**Kick-off: two-wheel balancing robot for control courses**

A rental firm lends laboratory sets to colleges and wants a table-top two-wheel balancing robot. Students write the controller, so the robot will fall over many times a lesson, forwards and backwards. It will also be leaned on and repaired between hires. We expect to build 150 a year.

**What it does**
- It runs forwards and backwards on a dry indoor desk. No exercise needs steering.
- A host computer sends a motor-current command every 10 ms over a serial lead, and reads back wheel angle and tilt rate.
- Peak torque on the wheels is 0.188 N m, and speed is at least 0.4 m/s.
- It must recover from 5° of tilt, also in the load-step exercise, which puts an extra 1.5 N on top.
- Wheel angle is read in steps of 0.1° or finer. Free play between motor and wheels stays under 1°.

**What it must fit**
- The firm's transport case has compartments 240 mm wide, 110 mm fore and aft and 290 mm high.
- One robot weighs at most 750 g.
- It runs at 7.2 V from the firm's own AA nickel-metal-hydride cells (IEC R6, 1.2 V each), which staff swap without tools.
- A lecturer must be able to add a small forward-facing sensor.

**What it must survive**
- Falls from upright on to the desk, forwards or backwards, with batteries, boards and leads unharmed.
- A hand pressing down on its top with 60 N while it stands on its wheels.
- Repair at the rental counter: motor and electronics are exchanged with hand tools.

**Who makes it**
A small sheet-metal and precision machining shop. It has no moulding presses, and one fitter assembles each robot at a bench.

## Design

## What the brief means in numbers

I size at the 750 g limit, with about 670 g of that in the tilting body and its centre of mass about 140 mm above the axle.

- **Tilt:** at 5°, with 1.5 N on top at 240 mm, gravity asks for (0.67 × 9.81 × 0.14 + 1.5 × 0.24) × sin 5° = 0.11 N m. The 0.188 N m peak covers it.
- **Hand on top:** (60 + 7.4)/2 = 34 N on each wheel.
- **Fall:** I assume 50 g at impact, all on one side: 0.75 × 9.81 × 50 = 370 N. Only a drop test will confirm that.
- **Control rate:** a tall body falls slowly. A mass at 138 mm has a time constant of √(0.138/9.81) = 0.12 s, or twelve command intervals.

## Layout choices

| Question | Chosen | Alternative, and why it loses |
|---|---|---|
| Driving two wheels | One motor, one solid axle | A motor for each wheel adds a second gear train, and the wheels can turn by different amounts. Steering isn't wanted |
| Battery position | Top of the body | About 160 g beside the axle would lower the centre of mass by some 52 mm and cut the time constant to 0.09 s |
| Frame | One flat bar bent into a loop | Four plates need four corner joints, each of which can shift the bearing line. The loop has one seam |
| Catching a fall | A ring on each side, reaching fore and aft | Bars in front and behind would stand in the way of the boards |
| Electronics | Processor board stacked on driver board | One board of the same area, 128 wide, would be 107 high and fill all the room between motor and sensor plate |

The frame is 140 wide, 234 high, 45 deep and 2 thick. Its ends meet at the top with a 0.6 gap, over a 2.5 mm splice plate. A 60 N hand there gives 60 × 136/4 = 2,040 N mm, or 61 MPa in the plate's 32 × 2.5 section.

## From a small motor to 0.188 N m

The motor gives 2.79 mN m/A. Driving the wheels directly would take 67 A. With a 3 A limit and 75 per cent assumed efficiency, 30:1 gives 0.00279 × 3 × 30 × 0.75 = 0.188 N m. At 6,290 rpm the 49.7 mm wheels run at 0.55 m/s.

A single stage with a 12-tooth pinion of module 0.4 needs a 144 mm gear, far larger than the wheels. Two stages, 12:72 at module 0.4 and 12:60 at module 0.6, fit outside the right upright. The peak tooth force on the output gear is 0.188/0.018 = 10.4 N. Brass pinions drive acetal gears, and the idler turns on a hardened fixed stud.

The encoder sits on the motor shaft. Its 100 slots, two channels and the reduction give 100 × 4 × 30 = 12,000 counts a turn, or 0.03°. The same disc on the axle would give 0.9°.

## Keeping the gears apart when someone leans on it

The wheels overhang their bearings by 33.9 mm. Pressing down bends the axle so that the output gear rises towards the idler. I therefore set that gear close to the bearing, 76 to 82 from the middle. There the 5 mm axle rises (33.9 × 138.2/2 × 9.9 + 9.9² × 91.8/6)/(200,000 × 30.4) = 0.0041 mm per newton on each wheel.

The centre distance is opened by 0.1 and the gear's teeth are thinned by 0.05. The flank play is gone after 0.17 mm, at 41 N a wheel in the middle of the gear's face. At its outer face, 12.9 from the bearing, the axle rises 0.0054 mm per newton, and the play is gone at 31 N, against 34 N needed. That is a miss, and a hand off-centre makes it worse. The centre distance must be opened further, or the axle made thicker, before release. Axle stress at the bearing is 34 × 33.9/12.2 = 94 MPa, low for hardened steel.

Two flanged 5 × 9 × 3 ball bearings carry the axle. Collars locate it at the right one, and it slides in the left one.

## Holding a motor that must come out

The motor's pilot sits in a 6.2 bore in the upright. The pinion is 5.88 over its tips, so it passes through that bore and can be pressed on at the bench. A sheet strap holds the motor home through foam, and notches in the strap take the torque. Two screws and the code disc's set screw free the motor, and its leads unplug at the board.

## Falling over

The frame's lower edge touches the desk at 33° of tilt. The robot rolls over that edge and lands on the bumpers, which reach 49 mm fore and aft. Batteries, boards and leads stay inside the line from wheels to bumpers.

## Materials and processes at 150 a year

Without moulding, every shape has to come from sheet, bar or block.

| Pieces | Material | Process | What it asks of the shape |
|---|---|---|---|
| Frame | 5052 aluminium | Bar pierced flat, bent, then drilled and reamed in a jig; anodised | Both bearing seats reamed in line after bending |
| Carrier, sensor plate, motor strap | 5052 | Laser, brake | 1 mm sheet, inside bends of 1.5 |
| Splice plate | 5052 | Laser, tap | Flat |
| Bumpers and their blocks | ABS | Milled from sheet | Pockets open to one face |
| Axle, idler stud | 420 stainless | Turned, milled, hardened, ground | Plain ground diameters |
| Hubs, disc hub | 6061 aluminium | Turned, tapped | Bore and seat in one chucking |
| Collars | Free-cutting steel | Turned, tapped, blackened | Nose and bore in one chucking |
| Wheels | Acetal | Turned, one face milled | Bore and tyre grooves in one chucking |
| Gears; pinions | Acetal; brass | Turned, hobbed | Room for the hob to run out |
| Encoder bridge | 6061 | Milled | Open from below |
| Code disc | 304 stainless foil | Laser | 0.27 slots |
| Pad, cushion | Foam | Laser | Flat |
| Boards | FR4 | Etched, soldered | Flat, with connectors on through pins |

Motor, bearings, tyre rings, photo-interrupter, connectors, battery holders, their fuses and fasteners are bought.

## Battery plugs and the motor socket

Two three-cell holders are joined in series on the driver board. Their plugs are alike, and either fits either socket. The motor socket's posts are 7.92 apart against 3.96 for the batteries, so a battery plug can't meet both. The encoder's four leads pass through a 15 mm hole in the upright. No lead crosses a moving joint.

The driver board's fuse can't protect the holders' own leads, and a chafed lead could burn someone or start a fire. Each holder therefore has a 3 A fuse soldered into its minus terminal, ahead of the lead that runs back under a cell and out past the plus terminal. With an assumed 0.3 Ω in cells, contacts and leads, a short draws 3.6/0.3 = 12 A, four times the fuse's rating. At the motor's limit the robot takes 1.5 A for the motor and 0.15 A for the boards, 1.65 A in all.

## Assembly and service

1. Splice plate and holders, with their fuses soldered in, go on the frame, then carrier and sensor plate between the uprights.
2. The axle passes through the empty seats. The bearings slide on from its ends, and the axle aligns them while the retaining compound sets.
3. Stud, motor and strap, idler, code disc and output gear follow, then encoder bridge and encoder board.
4. Wheels, bumpers, boards, leads and cells come last.

The driver and processor boards come off from the front. Upper cells lift out. Lower cells drop 12 mm, then slide out to the front or rear.

## Check against the brief

| Target | Verdict |
|---|---|
| 240 × 110 × 290 mm | Met: 215 × 98 × 260 |
| 750 g | To be weighed. The budget is 587 g, but the pieces add up to an estimated 672 g |
| 0.188 N m peak | To be tested: the sum gives it if the motor draws its full 3 A and the gears reach 75 per cent |
| 0.4 m/s | Met: 0.55 m/s at 6,290 rpm |
| 5° recovery with 1.5 N on top | Torque suffices, 0.11 of 0.188 N m; recovery to be tested |
| 10 ms commands; wheel angle and tilt rate | Provided by processor board, encoder and a gyro on the driver board; to be tested |
| Angle steps of 0.1° | Met: 0.03° |
| Free play under 1° | Met: 0.46° in the teeth, about 0.6° with the idler's clearance |
| 7.2 V, cells swapped without tools | Met: six cells in open clips |
| Added sensor | Met: six M2 clearance holes in a plate that faces forwards |
| 60 N on top | Missed at the mesh: 34 N a wheel with the hand in the middle, but play for only 31 N at the gear's outer face. Centre distance or axle must change, sized for off-centre loads; then bearings and whole robot to be tested |
| Falls | To be tested |
| Hand-tool repair | Met if spare motors are stocked with pinion and leads fitted, and spare holders with fuse and leads; screws and plugs hold the rest |

Weak spots, all still open:
- A 100 mm drop on to the wheels still drives the gear teeth together. The firm must say whether to design for it; that would take a stiffer axle.
- The encoder doesn't see the play in the gears. If the firm's exercises can't bear that error, the axle needs a finer encoder of its own.
- Peak torque asks for 0.188/0.02485 = 7.6 N of grip under a 6.6 N robot, so the tyres may slip first. Their grip must be measured, and a softer ring chosen if it falls short.
- The frame's bare lower edge can mark a desk. It needs a soft edging, which isn't in the model yet.
- A short on the driver board can blow a holder's fuse before the board's resettable one opens. That holder must then be exchanged. The two fuses' time curves must be compared, and a slower holder fuse picked if the present one opens first.

design.py (build123d, millimetres) builds the pieces and their assembly, and ends with product, the parts list, where each made piece names the folder of its shop programs. Its other words: bodies: what moves as one, the first standing still; joins: how the copies of a body hold; joints: a tree, each at 0 in the pose drawn; flexible: thin and springy; couples: gears, screws, belts and cables; rolls: how it runs on the floor; rocks: how it rocks; cables: drawn only; order: each copy with the way it comes from, and how far; show: about six seconds of the product at work; along: threaded on before the wire is fixed; carries: the load of its use; yearly: how many are made in a year; spec: the ratings, loads, sizes and flows of such a product; drives: what moves each axis; balances: it walks, flies, swims or balances. Part 1 of 2:

FILE: design.py
"""Two-wheel balancing robot: one motor drives a solid axle through two spur stages, 30:1.

x lies along the axle, the boards face -y. Sizes ending in _UP are heights above the axle, but LEAD_UP is above the holder's base.
"""
import math

from build123d import *


# Wheels and axle
WHEEL_D = 49.7
AXLE_Z = WHEEL_D / 2
WHEEL_X = 103  # the wheel's middle plane
WHEEL_W, RIM_D, WHEEL_EDGE = 9, 46.5, 0.4
RECESS_D = 41  # hollow inner side
TYRE_CORD, TYRE_PITCH, TYRE_SQUEEZE = 3, 4.4, 0.1
TYRE_R = (WHEEL_D - TYRE_CORD) / 2
RIBS, RIB_W, RIB_H, RIB_FROM, RIB_TO, RIB_CORNER = 12, 1.5, 1, 8, 20.5, 1.2
AXLE_D, AXLE_END, AXLE_CHAMFER = 5, 107, 0.4
AXLE_PLAY = 0.01  # ground to g6, a slide fit in bearings, collars and hubs
AXLE_R = (AXLE_D - AXLE_PLAY) / 2
FLAT_DEPTH, FLAT_L, FLAT_R = 0.5, 7, 0.5  # seats for the hubs' set screws
HUB_D, HUB_L, HUB_SPIGOT, HUB_SPIGOT_L, HUB_SCREW_AT = 12, 9, 8, 4, 6
KNURL = 0.08  # by which a knurled spigot is larger than its acetal bore
COLLAR_D, COLLAR_W, NOSE_D, NOSE_L = 11, 3.6, 6, 0.4
BEARING_D, BEARING_W, BEARING_FLANGE, BEARING_FLANGE_W = 9, 3, 10.2, 0.6  # MF95ZZ
BOND_GAP = 0.02  # room for retaining compound
EDGE = 0.3  # lead-in on turned pieces

# Gear train
MOTOR_MODULE, OUTPUT_MODULE, PRESSURE_ANGLE, SHIFT = 0.4, 0.6, 20, 0.35  # the motor's pinion passes through the pilot's bore
PINION_TEETH, IDLER_TEETH, OUTPUT_TEETH = 12, 72, 60
# With these, each mesh has 0.2 module of backlash, 0.46 degrees in all at the wheel
THINNING = 0.05  # of the acetal wheels' teeth; the brass pinions are cut full
MOTOR_PLAY, OUTPUT_PLAY = 0.05, 0.1  # on the centre distances; the second is room for the axle's bend
IDLER_UP = OUTPUT_MODULE * (PINION_TEETH + OUTPUT_TEETH) / 2 + OUTPUT_PLAY
MOTOR_UP = IDLER_UP + MOTOR_MODULE * (PINION_TEETH + IDLER_TEETH) / 2 + MOTOR_PLAY
RATIO = IDLER_TEETH * OUTPUT_TEETH / PINION_TEETH**2
# Each gear: module, teeth, profile shift, thinning
MOTOR_PINION, IDLER_GEAR = (MOTOR_MODULE, PINION_TEETH, SHIFT, 0), (MOTOR_MODULE, IDLER_TEETH, -SHIFT, THINNING)
IDLER_PINION, OUTPUT_GEAR = (OUTPUT_MODULE, PINION_TEETH, SHIFT, 0), (OUTPUT_MODULE, OUTPUT_TEETH, -SHIFT, THINNING)
OUTPUT_X, OUTPUT_W = 82, 6  # its outer face; set in to the bearing, where the axle bends 0.004 for each newton on a wheel
IDLER_X, IDLER_W, IDLER_SPIGOT, IDLER_L = 72.2, 3, 6, 10.3
MOTOR_PINION_X, MOTOR_PINION_W = 72.1, 4.5
PIN_D, PIN_PLAY, PIN_END, END_PLAY = 4, 0.03, 14.8, 0.2  # idler stud
STUD_HEX, STUD_FLANGE_W, STUD_SPIGOT, STUD_SPIGOT_L, STUD_TAIL = 8, 2, 4, 1.7, 6.5
RELIEF_D, RELIEF_W = 2.3, 1  # at the stud's M3 thread
CLIP_GROOVE_D, CLIP_GROOVE_W = 3.2, 0.65  # DIN 6799 3.2

# Motor: round can with a 2 mm shaft
MOTOR_D, CAN_L, CAP_L, CAP_BOSS_D, CAP_BOSS_L = 24.2, 30.5, 5, 8.5, 2.9
PILOT_D, PILOT_L, PILOT_BORE = 6.15, 1.6, 6.2
SHAFT_D, SHAFT_L, SHAFT_TAIL, SHAFT_KNURL_D = 2, 16.5, 0.5, 2.04
TAG_AT, TAG_L, TAG_W, TAG_T, LUG_W, LUG_T = 9, 3, 2, 0.4, 4.4, 4  # each solder tag stands on a lug of the brush cap
WIRE_D, SIGNAL_WIRE_D, SLEEVE_D, SLEEVE_L, SLEEVE_GRIP = 1.4, 0.9, 2.8, 8, 0.1
VENT_AT, VENT_L, VENT_W, VENT_DEPTH = 19, 7, 3, 1.5
TORQUE_PER_AMP, EFFICIENCY, PEAK_AMPS, MOTOR_RPM = 0.00279, 0.75, 3, 6290

# Motor strap: a hat section that presses the motor against the upright
STRAP_W, STRAP_H, STRAP_PLAY = 27, 17, 0.2
CUSHION_L, CUSHION_H, CUSHION_SQUEEZE = 21, 13, 0.6  # foam between strap and brush cap

# Encoder
DISC_D, DISC_T, DISC_X = 20, 0.2, 80.4
SLOTS, SLOT_W, SLOT_FROM, SLOT_TO = 100, 0.27, 8, 9.2
DISC_HUB_D, DISC_HUB_L, DISC_SPIGOT, DISC_SPIGOT_L = 8, 3.8, 4, 1
BRIDGE_L, BRIDGE_W, BRIDGE_H, BRIDGE_LEG, BRIDGE_WEB = 44, 21, 14, 5, 2
BRIDGE_HOLE_Y, BRIDGE_HOLE_PITCH = 19.5, 11
NOTCH_FROM, NOTCH_DROP, NOTCH_R, SHAFT_HOLE = 5, 4.5, 1.6, 4  # way for the sensor and the shaft's end
RELIEF_DEPTH = 2.5  # in the bridge's legs, for the tips of the strap's screws
SENSOR_FROM, SENSOR_TO, SENSOR_W, SENSOR_H, SENSOR_GAP, SENSOR_THROAT = 7, 15, 7, 7.2, 1.4, 11.5
SENSOR_PINS = [(9, 2), (9, -2), (13, 2), (13, 0), (13, -2)]
ENCODER_BOARD = (3, -9, 23.5, 21)  # its edges, from the motor's axis
ENCODER_SOCKET_AT = (13, 16)

# Frame
FRAME_W, FRAME_D, FRAME_H, FRAME_T, FRAME_R, FRAME_DROP = 140, 45, 234, 2, 5, 15
OUTSIDE = FRAME_W / 2
INSIDE = OUTSIDE - FRAME_T
TOP_UP = FRAME_H - FRAME_DROP
SEAM = 0.6  # the strip's ends meet between the battery holders
SPLICE_L, SPLICE_W, SPLICE_T, SPLICE_SCREWS = 48, 32, 2.5, (24, 24)  # as strong in bending as the strip
CABLE_HOLES = [(65, 15), (204, 9)]  # height, diameter
SPARE_Y, SPARE_UP = -17, (96, 106)
M2_CLEAR, M3_CLEAR, M2_SINK = 2.4, 3.4, 4.5

# Sensor plate and carrier: two channels between the uprights
PLATE_T, PLATE_R, PLATE_SCREW_Y, FLANGE_CORNER = 1, 1.5, -11.5, 2
CHANNEL_PLAY = 0.15  # at each upright as a channel slides in, bends first; the screws then draw its flanges home
CHANNEL_HALF = INSIDE - CHANNEL_PLAY
PANEL_UP, PANEL_H, PANEL_BACK, PANEL_FLANGE, PANEL_SCREWS = 172, 30, 0, 16, (-11, 11)
PANEL_HOLES = [(17, 12), (19, 0), (17, -12)]
PAD_W, PAD_H, PAD_T = 25, 26, 2
CARRIER_FLANGE, CARRIER_SCREWS, CARRIER_SPARES = 24, (-15, 30), (-5, 9)
WINDOW_W, WINDOW_H, WINDOW_R = 104, 56, 5  # in the carrier
STANDOFF_L, STANDOFF_AF = 8, 5.5  # hexagon spacers with a screw in each end

# Bumpers
BUMPER_UP, BUMPER_L, BUMPER_H, BUMPER_T, BUMPER_R, BUMPER_EDGE = 151, 98, 52, 12, 12, 1.5
BUMPER_SILL, BUMPER_SIDE, BUMPER_TOP, OPENING_R = 10, 8, 6.5, 6
BUMPER_SCREWS, COUNTERBORE_D, COUNTERBORE_DEPTH = 30, 6, 3.5
BLOCK_L, BLOCK_T, BLOCK_R = 72, 10, 3
POCKETS, POCKET_W, POCKET_R, POCKET_FLOOR = [(-26.5, 15), (0, 22), (26.5, 15)], 6, 2.5, 1.5  # middle and length, where block and bumper meet

# Boards
PCB_T, PCB_R = 1.6, 1
MAIN_UP, MAIN_W, MAIN_H, MAIN_BACK, MAIN_HOLES = 111, 128, 70, -0.4, (114, 60)
CPU_UP, CPU_W, CPU_H, CPU_HOLES = 105, 82, 58, (72, 49)
BOARD_M2, BOARD_M3 = 2.2, 3.2
PIN_PITCH, STACK_PINS, SOCKET_H, HEADER_H, POST, STACK_DRILL = 2.54, 20, 8.5, 2.5, 0.64, 1
STACK_H = SOCKET_H + HEADER_H
MAIN_FRONT = MAIN_BACK - PCB_T
CPU_BACK = MAIN_FRONT - STACK_H
CARRIER_BACK = MAIN_BACK + STANDOFF_L + PLATE_T
STACK_ROWS = (CPU_HOLES[1] / 2, -CPU_HOLES[1] / 2)
VH_PITCH, VH_POST, VH_DRILL, VH_END, VH_BASE, VH_H = 3.96, 1.14, 1.7, 1.95, 3.2, 16.5  # JST VH
MOTOR_PITCH = 2 * VH_PITCH  # three ways without the middle post, so that no battery plug meets both posts
XH_PITCH, XH_DRILL, XH_W, XH_FLOOR, XH_H = 2.5, 0.95, 12.4, 1.5, 9.8  # JST XH
CONTACT_GRIP = 0.1  # by which a plug's contact springs open on its post
LEG_L = 3  # of soldered pins
BATTERY_SOCKETS = [(-16, 29.5), (20, 29.5)]
MOTOR_SOCKET_AT = (8, -13)  # on the rear face
SIGNAL_SOCKET_AT = (56, -16)

# Battery holders, for IEC R6 cells
HOLDER_L, HOLDER_W, HOLDER_H, HOLDER_Y, HOLDER_R = 66, 47, 15.5, 3, 5
HOLDER_FLOOR, HOLDER_END, HOLDER_SIDE, HOLDER_SIDE_H, CLIP_L, CLIP_H = 1.2, 2, 1, 4, 16, 11.5
CELL_D, CELL_L, CELL_PITCH, CELL_BAY = 14.4, 50.3, 15.2, 14.7
CELL_AXIS = HOLDER_FLOOR + CELL_BAY / 2
HOLDER_HOLES = [(-20, -CELL_PITCH / 2), (20, CELL_PITCH / 2)]
EYELET_D, EYELET_HEAD, EYELET_FLANGE, EYELET_T = 3, 5.5, 9, 0.5
CONTACT_X = HOLDER_L / 2 - HOLDER_END - EYELET_T
SPRING_WIRE, SPRING_PRELOAD = 0.7, 0.3
LEAD_HOLE, LEAD_Y, LEAD_UP = 2, -21.3, 2.3  # way of the minus lead, under the front cell
FUSE_D, FUSE_L, FUSE_LEAD, FUSE_JOINT = 3.4, 14, 1, 3  # all in heat-shrink sleeve, which also covers the joint with the minus lead
FUSE_AT, FUSE_OUT, FUSE_DROP = 2, 4.5, CELL_AXIS - LEAD_UP  # from the minus terminal; it lies along the holder's end, below the links

BASE = (Align.CENTER, Align.CENTER, Align.MIN)
HANGING = (Align.CENTER, Align.CENTER, Align.MAX)


def grid(pitches, y=0):
    """The four corners of a rectangular hole pattern."""
    return [(i * pitches[0] / 2, y + j * pitches[1] / 2) for j in (1, -1) for i in (-1, 1)]


def row(count, pitch):
    return [(k - (count - 1) / 2) * pitch for k in range(count)]


BRIDGE_HOLES = grid((2 * BRIDGE_HOLE_Y, BRIDGE_HOLE_PITCH))
STRAP_HOLES = [(y, 0) for y in row(2, 2 * BRIDGE_HOLE_Y)]
SPLICE_HOLES = grid(SPLICE_SCREWS)
STACK_GRID = [(x, y) for x in row(STACK_PINS, PIN_PITCH) for y in row(2, PIN_PITCH)]
SPACER_SPOTS = grid(CPU_HOLES, CPU_UP - MAIN_UP)
FLATS_X = (-WHEEL_X + HUB_SCREW_AT, OUTPUT_X + HUB_SCREW_AT, WHEEL_X - HUB_SCREW_AT)
CLIP_AT = IDLER_X + IDLER_L + END_PLAY - OUTSIDE
LUG_END = CAN_L + CAP_L + CAP_BOSS_L

# Holes of the uprights, as (y, height, diameter)
PLATE_SCREWS_UP = [PANEL_UP + v for v in PANEL_SCREWS] + [MAIN_UP + v for v in CARRIER_SCREWS]
SIDE_HOLES = [
    *[(y, BUMPER_UP, M3_CLEAR) for y in row(2, BUMPER_SCREWS)],
    *[(PLATE_SCREW_Y, up, M2_CLEAR) for up in PLATE_SCREWS_UP],
    *[(PLATE_SCREW_Y, MAIN_UP + v, M2_CLEAR) for v in CARRIER_SPARES],
    *[(SPARE_Y, up, M2_CLEAR) for up in SPARE_UP],
]
CABLE_WAYS = [(0, up, d) for up, d in CABLE_HOLES]
LEFT_HOLES = [(y, MOTOR_UP + v, M2_CLEAR) for y, v in BRIDGE_HOLES + STRAP_HOLES]
DRIVE_TAPS = [(y, MOTOR_UP + v, 2) for y, v in BRIDGE_HOLES + STRAP_HOLES]
DRIVE_SEATS = [(0, IDLER_UP, STUD_SPIGOT), (0, MOTOR_UP, PILOT_BORE)]
BEARING_SEAT = (0, 0, BEARING_D + BOND_GAP)
HOLDER_TAPS = [(side * x, y) for side in (1, -1) for x, y in HOLDER_HOLES]  # the upper holder's pair, then the lower one's
TOP_HOLES, TOP_SINKS = ([(x, HOLDER_Y + y) for x, y in holes] for holes in (HOLDER_TAPS, SPLICE_HOLES))


def turned(outline):
    """A solid of revolution about z from (radius, z) corners."""
    with BuildPart() as solid:
        with BuildSketch(Plane.XZ):
            with BuildLine():
                Polyline(*outline, close=True)
            make_face()
        revolve(axis=Axis.Z)
    return solid.part


def tip_diameter(module, teeth, shift, *_):
    return module * (teeth + 2 + 2 * shift)


def gear_outline(module, teeth, shift, thinning):
    """Involute spur teeth, the first one on +x."""
    alpha, pitch = math.radians(PRESSURE_ANGLE), module * teeth / 2
    base, tip = pitch * math.cos(alpha), tip_diameter(module, teeth, shift) / 2
    root = tip - 2.25 * module
    thickness = module * (math.pi / 2 + 2 * shift * math.tan(alpha)) - thinning

    def flank(r, middle, side):
        roll = math.acos(min(base / r, 1))
        half = thickness / (2 * pitch) + math.tan(alpha) - alpha - math.tan(roll) + roll
        return r * math.cos(middle + side * half), r * math.sin(middle + side * half)

    start, step = max(base, root), 2 * math.pi / teeth
    with BuildSketch() as outline:
        with BuildLine():
            for middle in (k * step for k in range(teeth)):
                for side in (-1, 1):
                    ThreePointArc(*(flank(r, middle, side) for r in (start, (start + tip) / 2, tip)))
                    if root < start:
                        Line(flank(root, middle, side), flank(start, middle, side))
                Line(flank(tip, middle, -1), flank(tip, middle, 1))
                Line(flank(root, middle, 1), flank(root, middle + step, -1))
        make_face()
    return outline.sketch


def make_frame():
    """One flat bar bent into a loop; the splice plate joins its ends. Origin on the axle."""
    with BuildPart() as frame:
        with BuildSketch(Plane.XZ):
            with Locations((0, TOP_UP - FRAME_H / 2)):
                RectangleRounded(FRAME_W, FRAME_H, FRAME_R + FRAME_T)
                RectangleRounded(2 * INSIDE, FRAME_H - 2 * FRAME_T, FRAME_R, mode=Mode.SUBTRACT)
            with Locations((0, TOP_UP)):
                Rectangle(SEAM, 2 * FRAME_T, mode=Mode.SUBTRACT)
        extrude(amount=FRAME_D / 2, both=True)
        for x, holes in ((-OUTSIDE, LEFT_HOLES), (INSIDE, DRIVE_TAPS + DRIVE_SEATS)):
            with BuildSketch(Plane.YZ.offset(x)):
                for y, up, d in [BEARING_SEAT, *CABLE_WAYS, *SIDE_HOLES, *holes]:
                    with Locations((y, up)):
                        Circle(d / 2)
            extrude(amount=FRAME_T, mode=Mode.SUBTRACT)
        with Locations(Plane.XY.offset(TOP_UP)):
            with Locations(*TOP_HOLES):
                Hole(M2_CLEAR / 2, FRAME_T)
            with Locations(*TOP_SINKS):
                CounterSinkHole(M2_CLEAR / 2, M2_SINK / 2, FRAME_T, 90)
    return frame.part


def make_splice_plate():
    """Screwed under the frame's seam, metal on metal. All holes are M2: four for its own screws, two for each holder."""
    with BuildPart() as plate:
        with BuildSketch():
            RectangleRounded(SPLICE_L, SPLICE_W, FLANGE_CORNER)
            with Locations(*SPLICE_HOLES, *HOLDER_TAPS):
                Circle(1, mode=Mode.SUBTRACT)
        extrude(amount=SPLICE_T)
    return plate.part


def channel(height, flange, flange_holes):
    """A sheet channel that fits between the uprights; flange_holes are (y, z, diameter)."""
    with BuildPart() as plate:
        with BuildSketch(Plane.XZ):
            with Locations((0, flange)):
                RectangleRounded(2 * CHANNEL_HALF, 2 * flange, PLATE_R + PLATE_T)
                RectangleRounded(2 * (CHANNEL_HALF - PLATE_T), 2 * (flange - PLATE_T), PLATE_R, mode=Mode.SUBTRACT)
            Rectangle(FRAME_W, flange, align=(Align.CENTER, Align.MIN), mode=Mode.INTERSECT)
        extrude(amount=height / 2, both=True)
        fillet(plate.edges().filter_by(Axis.X).group_by(Axis.Z)[-1], FLANGE_CORNER)
        with BuildSketch(Plane.YZ):
            for y, z, d in flange_holes:
                with Locations((y, z)):
                    Circle(d / 2)
        extrude(amount=OUTSIDE, both=True, mode=Mode.SUBTRACT)
    return plate.part


PANEL_FLANGE_HOLES = [(v, PANEL_BACK - PLATE_SCREW_Y, M2_CLEAR) for v in PANEL_SCREWS]
CARRIER_FLANGE_HOLES = [(v, CARRIER_BACK - PLATE_SCREW_Y, M2_CLEAR) for v in CARRIER_SCREWS + CARRIER_SPARES]


def make_sensor_plate():
    with BuildPart() as plate:
        add(channel(PANEL_H, PANEL_FLANGE, PANEL_FLANGE_HOLES))
        with Locations(*[(side * x, y) for x, y in PANEL_HOLES for side in (-1, 1)]):
            Hole(M2_CLEAR / 2)
    return plate.part


def make_pad():
    with BuildPart() as pad:
        Box(PAD_W, PAD_H, PAD_T, align=BASE)
    return pad.part


def make_carrier():
    with BuildPart() as carrier:
        add(channel(MAIN_H, CARRIER_FLANGE, CARRIER_FLANGE_HOLES))
        with BuildSketch():
            RectangleRounded(WINDOW_W, WINDOW_H, WINDOW_R)
            with Locations(*grid(MAIN_HOLES)):
                Circle(M3_CLEAR / 2)
        extrude(amount=PLATE_T, mode=Mode.SUBTRACT)
    return carrier.part


BUMPER_MIDDLE = (BUMPER_H - BUMPER_SILL) / 2
OPENING_L, OPENING_H = BUMPER_L - 2 * BUMPER_SIDE, BUMPER_H - BUMPER_SILL - BUMPER_TOP
OPENING_MIDDLE = (BUMPER_SILL + OPENING_H) / 2


def pockets():
    with BuildSketch() as bays:
        for x, length in POCKETS:
            with Locations((x, 0)):
                RectangleRounded(length, POCKET_W, POCKET_R)
    return bays.sketch


def make_bumper():
    """The ring that the robot falls on, forward or back. Origin between its screws."""
    with BuildPart() as bumper:
        with BuildSketch():
            with Locations((0, BUMPER_MIDDLE)):
                RectangleRounded(BUMPER_L, BUMPER_H, BUMPER_R)
            with Locations((0, OPENING_MIDDLE)):
                RectangleRounded(OPENING_L, OPENING_H, OPENING_R, mode=Mode.SUBTRACT)
        extrude(amount=BUMPER_T)
        fillet(bumper.edges().filter_by(Plane.XY), BUMPER_EDGE)
        with Locations(*[(x, 0, BUMPER_T) for x in row(2, BUMPER_SCREWS)]):
            CounterBoreHole(M3_CLEAR / 2, COUNTERBORE_D / 2, COUNTERBORE_DEPTH)
        extrude(pockets(), amount=BUMPER_T - POCKET_FLOOR, mode=Mode.SUBTRACT)
    return bumper.part


def make_bumper_block():
    with BuildPart() as block:
        with BuildSketch():
            RectangleRounded(BLOCK_L, BUMPER_SILL, BLOCK_R)
            with Locations(*[(x, 0) for x in row(2, BUMPER_SCREWS)]):
                Circle(M3_CLEAR / 2, mode=Mode.SUBTRACT)
        extrude(amount=BLOCK_T)
        extrude(Plane.XY.offset(POCKET_FLOOR) * pockets(), amount=BLOCK_T, mode=Mode.SUBTRACT)
    return block.part


def make_axle():
    with BuildPart() as axle:
        Cylinder(AXLE_R, 2 * AXLE_END, rotation=(0, 90, 0))
        chamfer(axle.edges().filter_by(GeomType.CIRCLE), AXLE_CHAMFER)
        with BuildSketch(Plane.XZ):
            with Locations(*[(x, AXLE_D / 2 - FLAT_DEPTH) for x in FLATS_X]):
                RectangleRounded(FLAT_L, AXLE_D, FLAT_R, align=(Align.CENTER, Align.MIN))
        extrude(amount=AXLE_D, both=True, mode=Mode.SUBTRACT)
    return axle.part


def set_screw_hole(d, z, reach):
    """A tapped hole from the axis toward +y."""
    return Solid.make_cylinder(d / 2, reach, Plane((0, 0, z), z_dir=(0, 1, 0)))


def make_hub():
    """Carries a wheel or the output gear on its knurled spigot. Origin at the shoulder."""
    bore, body, spigot = AXLE_D / 2, HUB_D / 2, (HUB_SPIGOT + KNURL) / 2
    with BuildPart() as hub:
        add(turned([(bore + EDGE, -HUB_L), (body - EDGE, -HUB_L), (body, EDGE - HUB_L), (body, 0), (spigot, 0),
                    (spigot, HUB_SPIGOT_L - EDGE), (spigot - EDGE, HUB_SPIGOT_L), (bore, HUB_SPIGOT_L), (bore, EDGE - HUB_L)]))
        add(set_screw_hole(3, -HUB_SCREW_AT, HUB_D), mode=Mode.SUBTRACT)
    return hub.part


def make_collar():
    """Its nose bears on the bearing's inner ring alone. Origin on the nose."""
    bore, body, back = AXLE_D / 2, COLLAR_D / 2, NOSE_L + COLLAR_W
    with BuildPart() as collar:
        add(turned([(bore, 0), (NOSE_D / 2, 0), (NOSE_D / 2, NOSE_L), (body, NOSE_L), (body, back - EDGE),
                    (body - EDGE, back), (bore + EDGE, back), (bore, back - EDGE)]))
        add(set_screw_hole(2, NOSE_L + COLLAR_W / 2, COLLAR_D), mode=Mode.SUBTRACT)
    return collar.part


def rib_pocket():
    """The shallow field between two ribs, about +x."""
    with BuildSketch() as pocket:
        Circle(RIB_TO)
        Circle(RIB_FROM, mode=Mode.SUBTRACT)
        with PolarLocations(RIB_TO / 2, RIBS, 180 / RIBS):
            Rectangle(RIB_TO + 1, RIB_W, mode=Mode.SUBTRACT)
    with BuildSketch() as first:
        add(pocket.faces().sort_by(Axis.X)[-1])
        fillet(first.vertices(), RIB_CORNER)
    return first.sketch


def make_wheel():
    """The ribbed face is at +z; the hub's shoulder bears on z = 0."""
    bore, rim, half = HUB_SPIGOT / 2, RIM_D / 2, WHEEL_W / 2
    with BuildPart() as wheel:
        add(turned([(bore + EDGE, 0), (RECESS_D / 2, 0), (RECESS_D / 2, -half), (rim - WHEEL_EDGE, -half), (rim, WHEEL_EDGE - half),
                    (rim, half - WHEEL_EDGE), (rim - WHEEL_EDGE, half), (bore, half), (bore, EDGE)]))
        with Locations(*[(0, 0, z) for z in row(2, TYRE_PITCH)]):
            Torus(TYRE_R + TYRE_SQUEEZE, TYRE_CORD / 2, mode=Mode.SUBTRACT)
        field = rib_pocket()
        with BuildSketch(Plane.XY.offset(half)):
            with PolarLocations(0, RIBS):
                add(field)
        extrude(amount=-RIB_H, mode=Mode.SUBTRACT)
    return wheel.part


def gear(teeth, width, bore):
    """A plain gear with a lead-in at z = 0."""
    with BuildPart() as wheel:
        extrude(gear_outline(*teeth), amount=width)
        with Locations(Plane.XY.reverse()):
            CounterSinkHole(bore / 2, bore / 2 + EDGE, counter_sink_angle=90)
    return wheel.part


def make_output_gear():
    return gear(OUTPUT_GEAR, OUTPUT_W, HUB_SPIGOT)


def make_idler_gear():
    return gear(IDLER_GEAR, IDLER_W, IDLER_SPIGOT)


def make_motor_pinion():
    return gear(MOTOR_PINION, MOTOR_PINION_W, SHAFT_D)


def make_idler_pinion():
    """Runs on the stud; the idler gear is pressed on its knurled spigot."""
    with BuildPart() as pinion:
        Cylinder((IDLER_SPIGOT + KNURL) / 2, IDLER_W, align=BASE)
        chamfer(pinion.edges().sort_by(Axis.Z)[0], EDGE)
        extrude(Plane.XY.offset(IDLER_W) * gear_outline(*IDLER_PINION), amount=IDLER_L - IDLER_W)
        Hole(PIN_D / 2)
    return pinion.part


def make_idler_stud():
    """The hexagon flange bears on the upright at z = 0; a socket over the pin turns the stud into its M3 nut."""
    pin, groove, relief = (PIN_D - PIN_PLAY) / 2, CLIP_AT + CLIP_GROOVE_W, -STUD_SPIGOT_L - RELIEF_W
    spigot = (STUD_SPIGOT - BOND_GAP) / 2
    with BuildPart() as stud:
        add(turned([(0, -STUD_TAIL), (1.5 - EDGE, -STUD_TAIL), (1.5, EDGE - STUD_TAIL), (1.5, relief), (RELIEF_D / 2, relief),
                    (RELIEF_D / 2, -STUD_SPIGOT_L), (spigot, -STUD_SPIGOT_L), (spigot, 0), (pin, 0), (pin, CLIP_AT),
                    (CLIP_GROOVE_D / 2, CLIP_AT), (CLIP_GROOVE_D / 2, groove), (pin, groove), (pin, PIN_END - EDGE),
                    (pin - EDGE, PIN_END), (0, PIN_END)]))
        with BuildSketch():
            RegularPolygon(STUD_HEX / 2, 6, major_radius=False)
        extrude(amount=STUD_FLANGE_W)
    return stud.part


STRAP_DEPTH = CAN_L + CAP_L + PAD_T - CUSHION_SQUEEZE + PLATE_T
STRAP_BOSS_HOLE, STRAP_NOTCH = CAP_BOSS_D + STRAP_PLAY, (LUG_W + STRAP_PLAY, LUG_T + STRAP_PLAY)
STRAP_FOOT_HOLES = STRAP_HOLES + BRIDGE_HOLES


def make_motor_strap():
    """Its web is on z = 0, its feet lie on the upright. The notches take the brush cap's lugs, and with them the motor's torque."""
    leg, top = (STRAP_W - PLATE_T) / 2, STRAP_DEPTH - PLATE_T / 2
    with BuildPart() as strap:
        with BuildSketch(Plane.XZ):
            with BuildLine():
                FilletPolyline((-FRAME_D / 2, top), (-leg, top), (-leg, PLATE_T / 2), (leg, PLATE_T / 2), (leg, top), (FRAME_D / 2, top),
                               radius=PLATE_R + PLATE_T / 2)
            trace(line_width=PLATE_T)
        extrude(amount=STRAP_H / 2, both=True)
        fillet([edge for end in (0, -1) for edge in strap.edges().filter_by(Axis.Z).group_by(Axis.X)[end]], FLANGE_CORNER)
        with BuildSketch():
            Circle(STRAP_BOSS_HOLE / 2)
            with Locations(*[(0, y) for y in row(2, 2 * TAG_AT)]):
                Rectangle(*STRAP_NOTCH)
            with Locations(*STRAP_FOOT_HOLES):
                Circle(M2_CLEAR / 2)
        extrude(amount=STRAP_DEPTH, mode=Mode.SUBTRACT)
    return strap.part


def make_cushion():
    """Stuck inside the strap; squeezed by 30 per cent, it takes up the motor's length."""
    with BuildPart() as cushion:
        with BuildSketch():
            RectangleRounded(CUSHION_L, CUSHION_H, FLANGE_CORNER)
            Circle(STRAP_BOSS_HOLE / 2, mode=Mode.SUBTRACT)
        extrude(amount=PAD_T)
    return cushion.part


def make_disc_hub():
    """Origin on the face that the code disc is bonded to."""
    bore, body, spigot = SHAFT_D / 2, DISC_HUB_D / 2, (DISC_SPIGOT - 2 * BOND_GAP) / 2
    with BuildPart() as hub:
        add(turned([(bore + EDGE, -DISC_HUB_L), (body - EDGE, -DISC_HUB_L), (body, EDGE - DISC_HUB_L), (body, 0), (spigot, 0),
                    (spigot, DISC_SPIGOT_L - EDGE), (spigot - EDGE, DISC_SPIGOT_L), (bore, DISC_SPIGOT_L), (bore, EDGE - DISC_HUB_L)]))
        add(set_screw_hole(2, -DISC_HUB_L / 2, DISC_HUB_D), mode=Mode.SUBTRACT)
    return hub.part


def make_code_disc():
    with BuildPart() as disc:
        with BuildSketch():
            Circle(DISC_D / 2)
            Circle(DISC_SPIGOT / 2, mode=Mode.SUBTRACT)
            with PolarLocations((SLOT_FROM + SLOT_TO) / 2, SLOTS):
                Rectangle(SLOT_TO - SLOT_FROM, SLOT_W, mode=Mode.SUBTRACT)
        extrude(amount=DISC_T)
    return disc.part


BRIDGE_SPAN = BRIDGE_L - 2 * BRIDGE_LEG


def make_bridge():
    """Guards the code disc and carries the encoder board. Origin on the motor's axis, at the upright."""
    with BuildPart() as bridge:
        with BuildSketch():
            RectangleRounded(BRIDGE_L, BRIDGE_W, 1)
            with Locations(*BRIDGE_HOLES):
                Circle(M2_CLEAR / 2, mode=Mode.SUBTRACT)
            Circle(SHAFT_HOLE / 2, mode=Mode.SUBTRACT)
        extrude(amount=BRIDGE_H)
        with Locations(*STRAP_HOLES):
            Cylinder(M2_CLEAR / 2, RELIEF_DEPTH, align=BASE, mode=Mode.SUBTRACT)
        Box(BRIDGE_SPAN, BRIDGE_W, BRIDGE_H - BRIDGE_WEB, align=BASE, mode=Mode.SUBTRACT)
        with BuildSketch():
            with Locations((NOTCH_FROM, -NOTCH_DROP)):
                RectangleRounded(BRIDGE_SPAN / 2 - NOTCH_FROM, BRIDGE_W, NOTCH_R, align=(Align.MIN, Align.MIN))
        extrude(amount=BRIDGE_H, mode=Mode.SUBTRACT)
    return bridge.part


def pins_at(spot, count, pitch, upright=False):
    x, y = spot
    return [(x, y + v) if upright else (x + v, y) for v in row(count, pitch)]


def bare_board(edges, holes):
    """edges: x0, y0, x1, y1. holes: (diameter, places) for screws and for the pins of fitted connectors."""
    x0, y0, x1, y1 = edges
    with BuildPart() as board:
        with BuildSketch():
            with Locations(((x0 + x1) / 2, (y0 + y1) / 2)):
                RectangleRounded(x1 - x0, y1 - y0, PCB_R)
            for d, places in holes:
                with Locations(*places):
                    Circle(d / 2, mode=Mode.SUBTRACT)
        extrude(amount=PCB_T)
    return board.part


MAIN_EDGES = (-MAIN_W / 2, -MAIN_H / 2, MAIN_W / 2, MAIN_H / 2)
CPU_EDGES = (-CPU_W / 2, -CPU_H / 2, CPU_W / 2, CPU_H / 2)
MAIN_STACK_ROWS = [CPU_UP - MAIN_UP + v for v in STACK_ROWS]
ENCODER_HOLES = [(x, y) for x, y in BRIDGE_HOLES if x > 0]


def make_driver_board():
    return bare_board(MAIN_EDGES, [
        (BOARD_M3, grid(MAIN_HOLES)),
        (BOARD_M2, SPACER_SPOTS),
        (STACK_DRILL, [(x, v + y) for v in MAIN_STACK_ROWS for x, y in STACK_GRID]),
        (VH_DRILL, [p for spot in BATTERY_SOCKETS for p in pins_at(spot, 2, VH_PITCH)]),
        (VH_DRILL, pins_at(MOTOR_SOCKET_AT, 2, MOTOR_PITCH)),
        (XH_DRILL, pins_at(SIGNAL_SOCKET_AT, 4, XH_PITCH, upright=True)),
    ])


def make_processor_board():
    return bare_board(CPU_EDGES, [(BOARD_M2, grid(CPU_HOLES)), (STACK_DRILL, [(x, v + y) for v in STACK_ROWS for x, y in STACK_GRID])])


def make_encoder_board():
    return bare_board(ENCODER_BOARD, [(BOARD_M2, ENCODER_HOLES), (0.8, SENSOR_PINS), (XH_DRILL, pins_at(ENCODER_SOCKET_AT, 4, XH_PITCH))])


# Bought units


def make_motor_can():
    with BuildPart() as can:
        Cylinder(MOTOR_D / 2, CAN_L, align=HANGING)
        fillet(can.edges().group_by(Axis.Z)[-1], 1)
        Cylinder(PILOT_D / 2, PILOT_L, align=BASE)
        Hole(SHAFT_D / 2 + 0.02)
        for side in (-1, 1):
            with BuildSketch(Plane.YZ.offset(side * MOTOR_D / 2)):
                with Locations((0, -VENT_AT)):
                    SlotOverall(VENT_L, VENT_W, rotation=90)
            extrude(amount=-side * VENT_DEPTH, mode=Mode.SUBTRACT)
    return can.part


def make_motor_cap():
    """The brush cap, with a solder tag on each of its two lugs."""
    with BuildPart() as cap:
        Cylinder(MOTOR_D / 2, CAP_L, align=HANGING)
        fillet(cap.edges().group_by(Axis.Z)[0], 0.8)
        with Locations((0, 0, -CAP_L)):
            Cylinder(CAP_BOSS_D / 2, CAP_BOSS_L, align=HANGING)
            with Locations((TAG_AT, 0), (-TAG_AT, 0)):
                Box(LUG_T, LUG_W, CAP_BOSS_L, align=HANGING)
                Box(TAG_T, TAG_W, CAP_BOSS_L + TAG_L, align=HANGING)
        Hole(SHAFT_D / 2 + 0.02)
    return cap.part


def make_motor_rotor():
    """The shaft, knurled where the pinion sits; its tail stands on the anvil as the pinion is pressed on."""
    with BuildPart() as rotor:
        with Locations((0, 0, SHAFT_L)):
            Cylinder(SHAFT_D / 2, SHAFT_L + LUG_END + SHAFT_TAIL, align=HANGING)
        chamfer(rotor.edges().filter_by(GeomType.CIRCLE), 0.2)
        with Locations((0, 0, MOTOR_PINION_X - INSIDE)):
            Cylinder(SHAFT_KNURL_D / 2, MOTOR_PINION_W, align=BASE)
    return rotor.part


def make_sleeve():
    """Shrunk over a solder tag and its lead."""
    with BuildPart() as sleeve:
        Cylinder(SLEEVE_D / 2, SLEEVE_L, align=HANGING)
        Hole(WIRE_D / 2 + 0.05)
        Box(TAG_T, TAG_W - SLEEVE_GRIP, TAG_L, align=HANGING, mode=Mode.SUBTRACT)
    return sleeve.part


def make_bearing_outer():
    """Outer ring with its flange and shields; the flange bears on z = 0."""
    body, back = BEARING_D / 2, BEARING_FLANGE_W - BEARING_W
    shield, rim = NOSE_D / 2 + 0.05, body - 0.5
    return turned([(shield, back + 0.2), (rim, back + 0.2), (rim, back), (body - 0.15, back), (body, back + 0.15), (body, 0),
                   (BEARING_FLANGE / 2, 0), (BEARING_FLANGE / 2, BEARING_FLANGE_W), (rim, BEARING_FLANGE_W),
                   (rim, BEARING_FLANGE_W - 0.2), (shield, BEARING_FLANGE_W - 0.2)])


def make_bearing_inner():
    with BuildPart() as ring:
        with Locations((0, 0, BEARING_FLANGE_W)):
            Cylinder(NOSE_D / 2, BEARING_W, align=HANGING)
        Hole(AXLE_D / 2)
    return ring.part


def make_tyre():
    """As it sits on the rim, stretched by 9 per cent."""
    with BuildPart() as tyre:
        Torus(TYRE_R, TYRE_CORD / 2)
    return tyre.part


def make_encoder_sensor():
    """A fork that hangs under the encoder board and straddles the code disc."""
    with BuildPart() as sensor:
        with Locations((SENSOR_FROM, 0, 0)):
            Box(SENSOR_TO - SENSOR_FROM, SENSOR_W, SENSOR_H, align=(Align.MIN, Align.CENTER, Align.MAX))
        with Locations((0, 0, DISC_X + DISC_T / 2 - OUTSIDE - BRIDGE_H)):
            Box(2 * SENSOR_THROAT, SENSOR_W, SENSOR_GAP, mode=Mode.SUBTRACT)
        with Locations(*SENSOR_PINS):
            Cylinder(0.3, LEG_L, align=BASE)
    return sensor.part


def make_stack_socket():
    with BuildPart() as socket:
        Box(STACK_PINS * PIN_PITCH, 2 * PIN_PITCH, SOCKET_H, align=BASE)
        with Locations(*STACK_GRID):
            Box(POST, POST, LEG_L, align=HANGING)
            with Locations((0, 0, SOCKET_H)):
                Box(POST, POST, 6.5, align=HANGING, mode=Mode.SUBTRACT)
    return socket.part


def make_stack_header():
    """Hangs under the processor board, whose underside is z = 0."""
    with BuildPart() as header:
        Box(STACK_PINS * PIN_PITCH, 2 * PIN_PITCH, HEADER_H, align=HANGING)
        with Locations(*[(x, y, LEG_L) for x, y in STACK_GRID]):
            Box(POST, POST, LEG_L + HEADER_H + 6, align=HANGING)
    return header.part


def vh_socket(pitch):
    """JST VH header: a base, two posts and a wall with the latch's ramp."""
    with BuildPart() as socket:
        with Locations((0, -1.4, 0)):
            Box(pitch + 2 * VH_END, 6.8, VH_BASE, align=BASE)
        with BuildSketch(Plane.YZ):
            Polygon((2, 0), (3.2, 0), (3.2, 7.4), (3.7, 7.4), (3.7, 8), (3, 9.4), (2, 9.4), align=None)
        extrude(amount=pitch / 2 + 0.75, both=True)
        with Locations(*[(x, 0, -LEG_L) for x in row(2, pitch)]):
            Box(VH_POST, VH_POST, LEG_L + 10.9, align=BASE)
    return socket.part


def vh_plug(ways):
    """JST VH housing, in the socket's coordinates."""
    with BuildPart() as plug:
        with Locations((0, -1, VH_BASE)):
            Box((ways - 1) * VH_PITCH + 2 * VH_END, 5.8, VH_H - VH_BASE, align=BASE)
        with BuildSketch(Plane.YZ):
            Polygon((1.9, 13), (3.8, 13), (3.8, 7.3), (3.3, 7.3), (3.3, 6.8), (4, 5.8), (4.6, 5.8), (4.6, 14), (1.9, 14), align=None)
        extrude(amount=2, both=True)
        with Locations(*[(x, 0, VH_BASE) for x in row(ways, VH_PITCH)]):
            Box(VH_POST, VH_POST, 8, align=BASE, mode=Mode.SUBTRACT)
            with Locations((0, 0, VH_H - VH_BASE)):
                Box(2.8, 2.8, 3, align=HANGING, mode=Mode.SUBTRACT)
    return plug.part


def make_power_socket():
    """JST B2P-VH, one for each holder; plus is on pin 1."""
    return vh_socket(VH_PITCH)


def make_power_plug():
    """JST VHR-2N."""
    return vh_plug(2)


def make_motor_socket():
    """JST B2P3-VH."""
    return vh_socket(MOTOR_PITCH)


def make_motor_plug():
    """JST VHR-3N, its middle way empty."""
    return vh_plug(3)


def make_signal_socket():
    """JST B4B-XH-A: a shroud with two key slots."""
    with BuildPart() as socket:
        with Locations((0, -0.5, 0)):
            Box(XH_W, 5.75, 7, align=BASE)
        with Locations((0, -0.5, XH_FLOOR)):
            Box(XH_W - 1.6, 4.15, 7, align=BASE, mode=Mode.SUBTRACT)
        with Locations(*[(x, 2, XH_FLOOR) for x in row(2, 3 * XH_PITCH)]):
            Box(1.4, 1, 7, align=BASE, mode=Mode.SUBTRACT)
        with Locations(*[(x, 0, -LEG_L) for x in row(4, XH_PITCH)]):
            Box(POST, POST, LEG_L + 6, align=BASE)
    return socket.part


def make_signal_plug():
    """JST XHP-4, in the socket's coordinates."""
    with BuildPart() as plug:
        with Locations((0, -0.5, XH_FLOOR)):
            Box(XH_W - 1.6, 4.15, XH_H - XH_FLOOR, align=BASE)
        with Locations((0, -0.5, XH_H)):
            Box(XH_W, 5.75, 1, align=HANGING)
        with Locations(*[(x, 1.9, XH_FLOOR + 1) for x in row(2, 3 * XH_PITCH)]):
            Box(1, 0.8, XH_H - XH_FLOOR - 1, align=BASE)
        with Locations(*[(x, 0, XH_FLOOR) for x in row(4, XH_PITCH)]):
            Box(POST - CONTACT_GRIP, POST, 5, align=BASE, mode=Mode.SUBTRACT)
            with Locations((0, 0, XH_H - XH_FLOOR)):
                Box(1.8, 1.8, 2, align=HANGING, mode=Mode.SUBTRACT)
    return plug.part


CELL_ROWS = row(3, CELL_PITCH)


def make_holder():
    """A tray for three cells, with clips half-way along. z = 0 lies on the frame."""
    room = HOLDER_L - 2 * HOLDER_END
    with BuildPart() as holder:
        with BuildSketch(Plane.YZ) as end:
            Rectangle(HOLDER_W, HOLDER_H, align=(Align.CENTER, Align.MIN))
            fillet(end.vertices().group_by(Axis.Y)[-1], HOLDER_R)
        extrude(amount=HOLDER_L / 2, both=True)
        with Locations((0, 0, HOLDER_FLOOR)):
            Box(room, HOLDER_W - 2 * HOLDER_SIDE, HOLDER_H, align=BASE, mode=Mode.SUBTRACT)
        with Locations((0, 0, HOLDER_SIDE_H)):
            Box(room, HOLDER_W, HOLDER_H, align=BASE, mode=Mode.SUBTRACT)
        with BuildSketch(Plane.YZ):
            Rectangle(HOLDER_W, CLIP_H, align=(Align.CENTER, Align.MIN))
            with Locations(*[(y, CELL_AXIS) for y in CELL_ROWS]):
                Circle(CELL_BAY / 2, mode=Mode.SUBTRACT)
        extrude(amount=CLIP_L / 2, both=True)
        with BuildSketch(Plane.YZ):
            with Locations(*[(y, CELL_AXIS) for y in CELL_ROWS]):
                Circle(EYELET_D / 2)
            with Locations((LEAD_Y, LEAD_UP)):
                Circle(LEAD_HOLE / 2)
        extrude(amount=HOLDER_L / 2, both=True, mode=Mode.SUBTRACT)
        with Locations(*HOLDER_HOLES):
            Hole(M2_CLEAR / 2)
    return holder.part


def make_terminal():
    """An eyelet through the holder's end wall. z = 0 is its contact face, +z points outward."""
    wall, head = EYELET_T + HOLDER_END, 2 * EYELET_T + HOLDER_END
    return turned([(0, 0), (EYELET_FLANGE / 2, 0), (EYELET_FLANGE / 2, EYELET_T), (EYELET_D / 2, EYELET_T), (EYELET_D / 2, wall),
                   (EYELET_HEAD / 2, wall), (EYELET_HEAD / 2, head), (1, head), (1, EYELET_T), (0, EYELET_T)])


def make_link():
    """Two eyelets on a strip, which put neighbouring cells in series."""
    eyelet = make_terminal()
    with BuildPart() as link:
        with Locations(*[(x, 0) for x in row(2, CELL_PITCH)]):
            add(eyelet)
        Box(CELL_PITCH, 3, EYELET_T, align=BASE)
    return link.part


def make_holder_fuse():
    """Its bent lead is soldered into the minus terminal, whose origin it shares; the minus lead enters the sleeve's far end."""
    with BuildPart() as fuse:
        with Locations((0, 0, EYELET_T)):
            Box(FUSE_LEAD, FUSE_LEAD, FUSE_OUT + FUSE_LEAD / 2 - EYELET_T, align=BASE)
        with Locations((0, FUSE_LEAD / 2, FUSE_OUT)):
            Box(FUSE_LEAD, FUSE_DROP + FUSE_LEAD, FUSE_LEAD, align=(Align.CENTER, Align.MAX, Align.CENTER))
        with Locations((0, -FUSE_DROP, FUSE_OUT)):
            Box(FUSE_AT + 1, FUSE_LEAD, FUSE_LEAD, align=(Align.MAX, Align.CENTER, Align.CENTER))
        add(Solid.make_cylinder(FUSE_D / 2, FUSE_L, Plane((-FUSE_AT, -FUSE_DROP, FUSE_OUT), z_dir=(-1, 0, 0))))
        add(Solid.make_cylinder(WIRE_D / 2 + 0.05, FUSE_JOINT, Plane((-FUSE_AT - FUSE_L, -FUSE_DROP, FUSE_OUT), z_dir=(1, 0, 0))),
            mode=Mode.SUBTRACT)
    return fuse.part


def make_cell_spring():
    """A conical contact spring, drawn as fitted with its tip into the cell; it is about 3 longer when free"""
    length = 2 * CONTACT_X - CELL_L + SPRING_PRELOAD
    with BuildPart() as spring:
        with BuildLine():
            coil = Helix(length / 5, length, 4, cone_angle=-10)
        with BuildSketch(Plane(coil @ 0, z_dir=coil % 0)):
            Circle(SPRING_WIRE / 2)
        sweep(is_frenet=True)
        Box(CELL_D, CELL_D, length, align=BASE, mode=Mode.INTERSECT)
    return spring.part


def make_cell():
    with BuildPart() as cell:
        Cylinder(CELL_D / 2, CELL_L - 1.2, align=BASE)
        fillet(cell.edges().filter_by(GeomType.CIRCLE), 0.5)
        Cylinder(2.55, CELL_L, align=BASE)
    return cell.part


PAN_HEADS = {2: (4, 1.6), 3: (5.6, 2.4)}  # ISO 7045: diameter, height
NUT_AF, NUT_H, LOCK_NUT_H, NUT_FLANGE, NUT_FLANGE_T = 5.5, 2.4, 4, 8, 0.8  # M3
HOLDER_SCREW_L, WASHER_HEAD, WASHER_HEAD_T = 5, 5.5, 0.5


def pan_screw(d, length):
    head, height = PAN_HEADS[d]
    with BuildPart() as screw:
        Cylinder(head / 2, height, align=BASE)
        fillet(screw.edges().sort_by(Axis.Z)[-1], height / 2)
        Cylinder(d / 2, length, align=HANGING)
        chamfer(screw.edges().sort_by(Axis.Z)[0], 0.12 * d)
        with Locations((0, 0, height)), PolarLocations(0, 2, angular_range=180):
            Box(0.5 * head, 0.2 * d, height / 2, align=HANGING, mode=Mode.SUBTRACT)
    return screw.part


def washer_head_screw():
    with BuildPart() as screw:
        add(pan_screw(2, HOLDER_SCREW_L))
        Cylinder(WASHER_HEAD / 2, WASHER_HEAD_T, align=BASE)
    return screw.part


def sunk_screw(d, length):
    """ISO 10642."""
    head, tip = 1.12 * d, 0.1 * d
    with BuildPart() as screw:
        add(turned([(0, 0), (head, 0), (d / 2, d / 2 - head), (d / 2, tip - length), (d / 2 - tip, -length), (0, -length)]))
        with BuildSketch():
            RegularPolygon(0.325 * d, 6, major_radius=False)
        extrude(amount=-0.4 * d, mode=Mode.SUBTRACT)
    return screw.part


def set_screw(d, length):
    with BuildPart() as screw:
        Cylinder(d / 2, length, align=HANGING)
        chamfer(screw.edges().sort_by(Axis.Z)[0], 0.12 * d)
        with BuildSketch():
            RegularPolygon(d / 4, 6, major_radius=False)
        extrude(amount=-0.39 * length, mode=Mode.SUBTRACT)
    return screw.part


def hexagon(across_flats, height, bore):
    with BuildPart() as nut:
        with BuildSketch():
            RegularPolygon(across_flats / 2, 6, major_radius=False)
            Circle(bore / 2, mode=Mode.SUBTRACT)
        extrude(amount=height)
    return nut.part


def lock_nut():
    """ISO 10511 M3: the nylon ring sits in the crown."""
    with BuildPart() as nut:
        add(hexagon(NUT_AF, NUT_H, 3))
        Cylinder(NUT_AF / 2 - 0.15, LOCK_NUT_H, align=BASE)
        chamfer(nut.edges().sort_by(Axis.Z)[-1], 0.4)
        Hole(1.5)
    return nut.part


def flange_nut():
    """DIN 6923 M3."""
    with BuildPart() as nut:
        add(hexagon(NUT_AF, LOCK_NUT_H, 3))
        add(ring(NUT_FLANGE, 3, NUT_FLANGE_T))
    return nut.part


def ring(outside, bore, height):
    with BuildPart() as washer:
        Cylinder(outside / 2, height, align=BASE)
        Hole(bore / 2)
    return washer.part


def make_clip():
    with BuildPart() as clip:
        add(ring(7, CLIP_GROOVE_D, 0.6))
        Box(3.5, 2.7, 0.6, align=(Align.MIN, Align.CENTER, Align.MIN), mode=Mode.SUBTRACT)
    return clip.part


# Places


def right(x, y=0, up=0):
    """A piece's z points along +x, its x down."""
    return Location((x, y, AXLE_Z + up), (0, 90, 0))


def left(x, y=0, up=0):
    """A piece's z points along -x, its x up."""
    return Location((x, y, AXLE_Z + up), (0, -90, 0))


def outward(side, x, y=0, up=0):
    """On the right (1) or left (-1): a piece's z points away from the frame, its y up."""
    return Location(Plane((side * x, y, AXLE_Z + up), x_dir=(0, side, 0), z_dir=(side, 0, 0)))


def facing(y, up):
    """A piece's z points to the front, its y up."""
    return Location((0, y, AXLE_Z + up), (90, 0, 0))


def radial(x, top):
    """A set screw that comes from the rear."""
    return Location((x, top, AXLE_Z), (-90, 0, 0))


SIDES = (-1, 1)
FLIP = Rot(0, 180, 0)
DRIVER, PROCESSOR, CARRIER = facing(MAIN_BACK, MAIN_UP), facing(CPU_BACK, CPU_UP), facing(CARRIER_BACK, MAIN_UP)
BRIDGE, ENCODER = outward(1, OUTSIDE, up=MOTOR_UP), outward(1, OUTSIDE + BRIDGE_H, up=MOTOR_UP)
MOTOR, STRAP = right(INSIDE, up=MOTOR_UP), outward(1, INSIDE - STRAP_DEPTH, up=MOTOR_UP)
WHEELS = [left(-WHEEL_X), right(WHEEL_X)]
BEARINGS = [left(-OUTSIDE), right(OUTSIDE)]
COLLARS = [left(OUTSIDE + BEARING_FLANGE_W - BEARING_W), right(OUTSIDE + BEARING_FLANGE_W)]
SPLICE = Pos(0, HOLDER_Y, AXLE_Z + TOP_UP - FRAME_T - SPLICE_T)
HOLDERS = [Pos(0, HOLDER_Y, AXLE_Z + TOP_UP), SPLICE * FLIP]
POWER_SOCKETS = [DRIVER * Pos(x, y, PCB_T) for x, y in BATTERY_SOCKETS]
MOTOR_SOCKET = DRIVER * Pos(*MOTOR_SOCKET_AT) * FLIP
SIGNAL_SOCKETS = [DRIVER * Location((*SIGNAL_SOCKET_AT, PCB_T), (0, 0, 90)), ENCODER * Pos(*ENCODER_SOCKET_AT, PCB_T)]
CELL_WAYS = list(zip(CELL_ROWS, (-1, 1, -1)))  # each cell's row, and the end of the holder that its plus faces


def in_holder(x, y, way):
    """On a cell's axis; a piece's z points along way, its x across the holder."""
    return Location(Plane((x, y, CELL_AXIS), x_dir=(0, 1, 0), z_dir=(way, 0, 0)))


CELLS = [in_holder(way * (CONTACT_X - CELL_L), y, way) for y, way in CELL_WAYS]
SPRINGS = [in_holder(-way * CONTACT_X, y, way) for y, way in CELL_WAYS]
TERMINALS = [in_holder(side * CONTACT_X, side * CELL_PITCH, side) for side in SIDES]
LINKS = [in_holder(side * CONTACT_X, -side * CELL_PITCH / 2, side) for side in SIDES]

if __name__ == "__main__":
    hub, wheel, tyre, collar, bumper, block = make_hub(), make_wheel(), make_tyre(), make_collar(), make_bumper(), make_bumper_block()
    outer_ring, inner_ring, stack_socket, stack_header = make_bearing_outer(), make_bearing_inner(), make_stack_socket(), make_stack_header()
    power_socket, power_plug, signal_socket, signal_plug = make_power_socket(), make_power_plug(), make_signal_socket(), make_signal_plug()
    holder, terminal, link, spring, cell = make_holder(), make_terminal(), make_link(), make_cell_spring(), make_cell()
    fuse = make_holder_fuse()
    m2x4, m2x5, m2x16, m2x18 = (pan_screw(2, length) for length in (4, 5, 16, 18))
    m3x5, m3x25, m2_sunk, holder_screw = pan_screw(3, 5), pan_screw(3, 25), sunk_screw(2, 4), washer_head_screw()
    m2_grub, m3_grub, small_nut = set_screw(2, 3), set_screw(3, 4), hexagon(4, 1.6, 2)
    spacer, standoff, nyloc, sleeve = hexagon(4, STACK_H, 2), hexagon(STANDOFF_AF, STANDOFF_L, 3), lock_nut(), make_sleeve()
    assembly = Compound(children=[
        Location((0, 0, AXLE_Z)) * make_frame(),  # Frame-1
        SPLICE * make_splice_plate(),  # Splice plate-1

        *[Pos(x, y, AXLE_Z + TOP_UP) * m2_sunk for x, y in TOP_SINKS],  # Splice screw
        facing(PANEL_BACK, PANEL_UP) * make_sensor_plate(),  # Sensor plate-1
        facing(PANEL_BACK - PLATE_T, PANEL_UP) * make_pad(),  # Pad-1
        CARRIER * make_carrier(),  # Carrier-1
        *[outward(s, OUTSIDE, PLATE_SCREW_Y, up) * m2x5 for s in SIDES for up in PLATE_SCREWS_UP],  # Plate screw
        *[outward(s, CHANNEL_HALF - PLATE_T, PLATE_SCREW_Y, up) * FLIP * small_nut for s in SIDES for up in PLATE_SCREWS_UP],  # Plate nut
        *[outward(s, OUTSIDE, up=BUMPER_UP) * block for s in SIDES],  # Bumper block
        *[outward(s, OUTSIDE + BLOCK_T, up=BUMPER_UP) * bumper for s in SIDES],  # Bumper
        *[outward(s, OUTSIDE + BLOCK_T + BUMPER_T - COUNTERBORE_DEPTH, y, BUMPER_UP) * m3x25 for s in SIDES for y in row(2, BUMPER_SCREWS)],  # Bumper screw
        *[outward(s, INSIDE, y, BUMPER_UP) * FLIP * nyloc for s in SIDES for y in row(2, BUMPER_SCREWS)],  # Bumper nut
        *[place * outer_ring for place in BEARINGS],  # Bearing outer ring
        *[place * inner_ring for place in BEARINGS],  # Bearing inner ring
        Location((0, 0, AXLE_Z), (-90, 0, 0)) * make_axle(),  # Axle-1
        *[place * collar for place in COLLARS],  # Collar
        *[place * Location((0, AXLE_R + 3, NOSE_L + COLLAR_W / 2), (-90, 0, 0)) * m2_grub for place in COLLARS],  # Collar screw
        *[place * hub for place in (WHEELS[0], left(OUTPUT_X), WHEELS[1])],  # Hub
        *[radial(x, AXLE_D / 2 - FLAT_DEPTH + 4) * m3_grub for x in FLATS_X],  # Hub screw
        *[place * wheel for place in WHEELS],  # Wheel
        *[place * Pos(0, 0, z) * tyre for place in WHEELS for z in row(2, TYRE_PITCH)],  # Tyre
        left(OUTPUT_X) * Rot(0, 0, 180 / OUTPUT_TEETH) * make_output_gear(),  # Output gear-1
        right(OUTSIDE, up=IDLER_UP) * make_idler_stud(),  # Idler stud-1
        left(INSIDE, up=IDLER_UP) * flange_nut(),  # Stud nut-1
        right(IDLER_X, up=IDLER_UP) * make_idler_pinion(),  # Idler pinion-1
        left(IDLER_X + IDLER_W, up=IDLER_UP) * Rot(0, 0, 180 / IDLER_TEETH) * make_idler_gear(),  # Idler gear-1
        right(OUTSIDE + CLIP_AT, up=IDLER_UP) * Rot(0, 0, 90) * make_clip(),  # Idler clip-1
        MOTOR * make_motor_can(),  # Motor can-1
        MOTOR * Pos(0, 0, -CAN_L) * make_motor_cap(),  # Motor cap-1
        MOTOR * make_motor_rotor(),  # Motor rotor-1
        *[MOTOR * Pos(x, 0, -LUG_END) * sleeve for x in row(2, 2 * TAG_AT)],  # Tag sleeve
        STRAP * make_motor_strap(),  # Motor strap-1
        STRAP * Pos(0, 0, PLATE_T) * make_cushion(),  # Motor cushion-1
        *[left(INSIDE - PLATE_T, y, MOTOR_UP) * m2x4 for y, _ in STRAP_HOLES],  # Strap screw
        right(MOTOR_PINION_X, up=MOTOR_UP) * make_motor_pinion(),  # Motor pinion-1
        outward(1, DISC_X, up=MOTOR_UP) * make_disc_hub(),  # Disc hub-1
        Pos(DISC_X - DISC_HUB_L / 2, 0, AXLE_Z + MOTOR_UP + SHAFT_D / 2 + 3) * m2_grub,  # Disc hub screw-1
        right(DISC_X, up=MOTOR_UP) * make_code_disc(),  # Code disc-1
        BRIDGE * make_bridge(),  # Encoder bridge-1
        *[ENCODER * Pos(-x, y) * m2x16 for x, y in ENCODER_HOLES],  # Bridge screw
        ENCODER * make_encoder_board(),  # Encoder board-1
        ENCODER * make_encoder_sensor(),  # Encoder sensor-1
        *[ENCODER * Pos(x, y, PCB_T) * m2x18 for x, y in ENCODER_HOLES],  # Encoder screw
        *[CARRIER * Pos(x, y, PLATE_T) * standoff for x, y in grid(MAIN_HOLES)],  # Standoff
        *[CARRIER * Pos(x, y) * FLIP * m3x5 for x, y in grid(MAIN_HOLES)],  # Standoff screw
        DRIVER * make_driver_board(),  # Driver board-1
        *[DRIVER * Pos(x, y, PCB_T) * m3x5 for x, y in grid(MAIN_HOLES)],  # Driver screw
        *[DRIVER * Pos(0, y, PCB_T) * stack_socket for y in MAIN_STACK_ROWS],  # Stack socket
        *[DRIVER * Pos(x, y, PCB_T) * spacer for x, y in SPACER_SPOTS],  # Spacer
        *[DRIVER * Pos(x, y) * FLIP * m2x5 for x, y in SPACER_SPOTS],  # Spacer screw
        PROCESSOR * make_processor_board(),  # Processor board-1
        *[PROCESSOR * Pos(0, y) * stack_header for y in STACK_ROWS],  # Stack header
        *[PROCESSOR * Pos(x, y, PCB_T) * m2x5 for x, y in grid(CPU_HOLES)],  # Processor screw
        *[place * power_socket for place in POWER_SOCKETS],  # Power socket
        *[place * power_plug for place in POWER_SOCKETS],  # Power plug
        MOTOR_SOCKET * make_motor_socket(),  # Motor socket-1
        MOTOR_SOCKET * make_motor_plug(),  # Motor plug-1
        *[place * signal_socket for place in SIGNAL_SOCKETS],  # Signal socket
        *[place * signal_plug for place in SIGNAL_SOCKETS],  # Signal plug
        *[place * holder for place in HOLDERS],  # Battery holder
        *[place * spot * terminal for place in HOLDERS for spot in TERMINALS],  # Holder terminal
        *[place * spot * link for place in HOLDERS for spot in LINKS],  # Holder link
        *[place * spot * spring for place in HOLDERS for spot in SPRINGS],  # Holder spring
        *[place * TERMINALS[1] * fuse for place in HOLDERS],  # Holder fuse
        *[place * Pos(x, y, HOLDER_FLOOR) * holder_screw for place in HOLDERS for x, y in HOLDER_HOLES],  # Holder screw
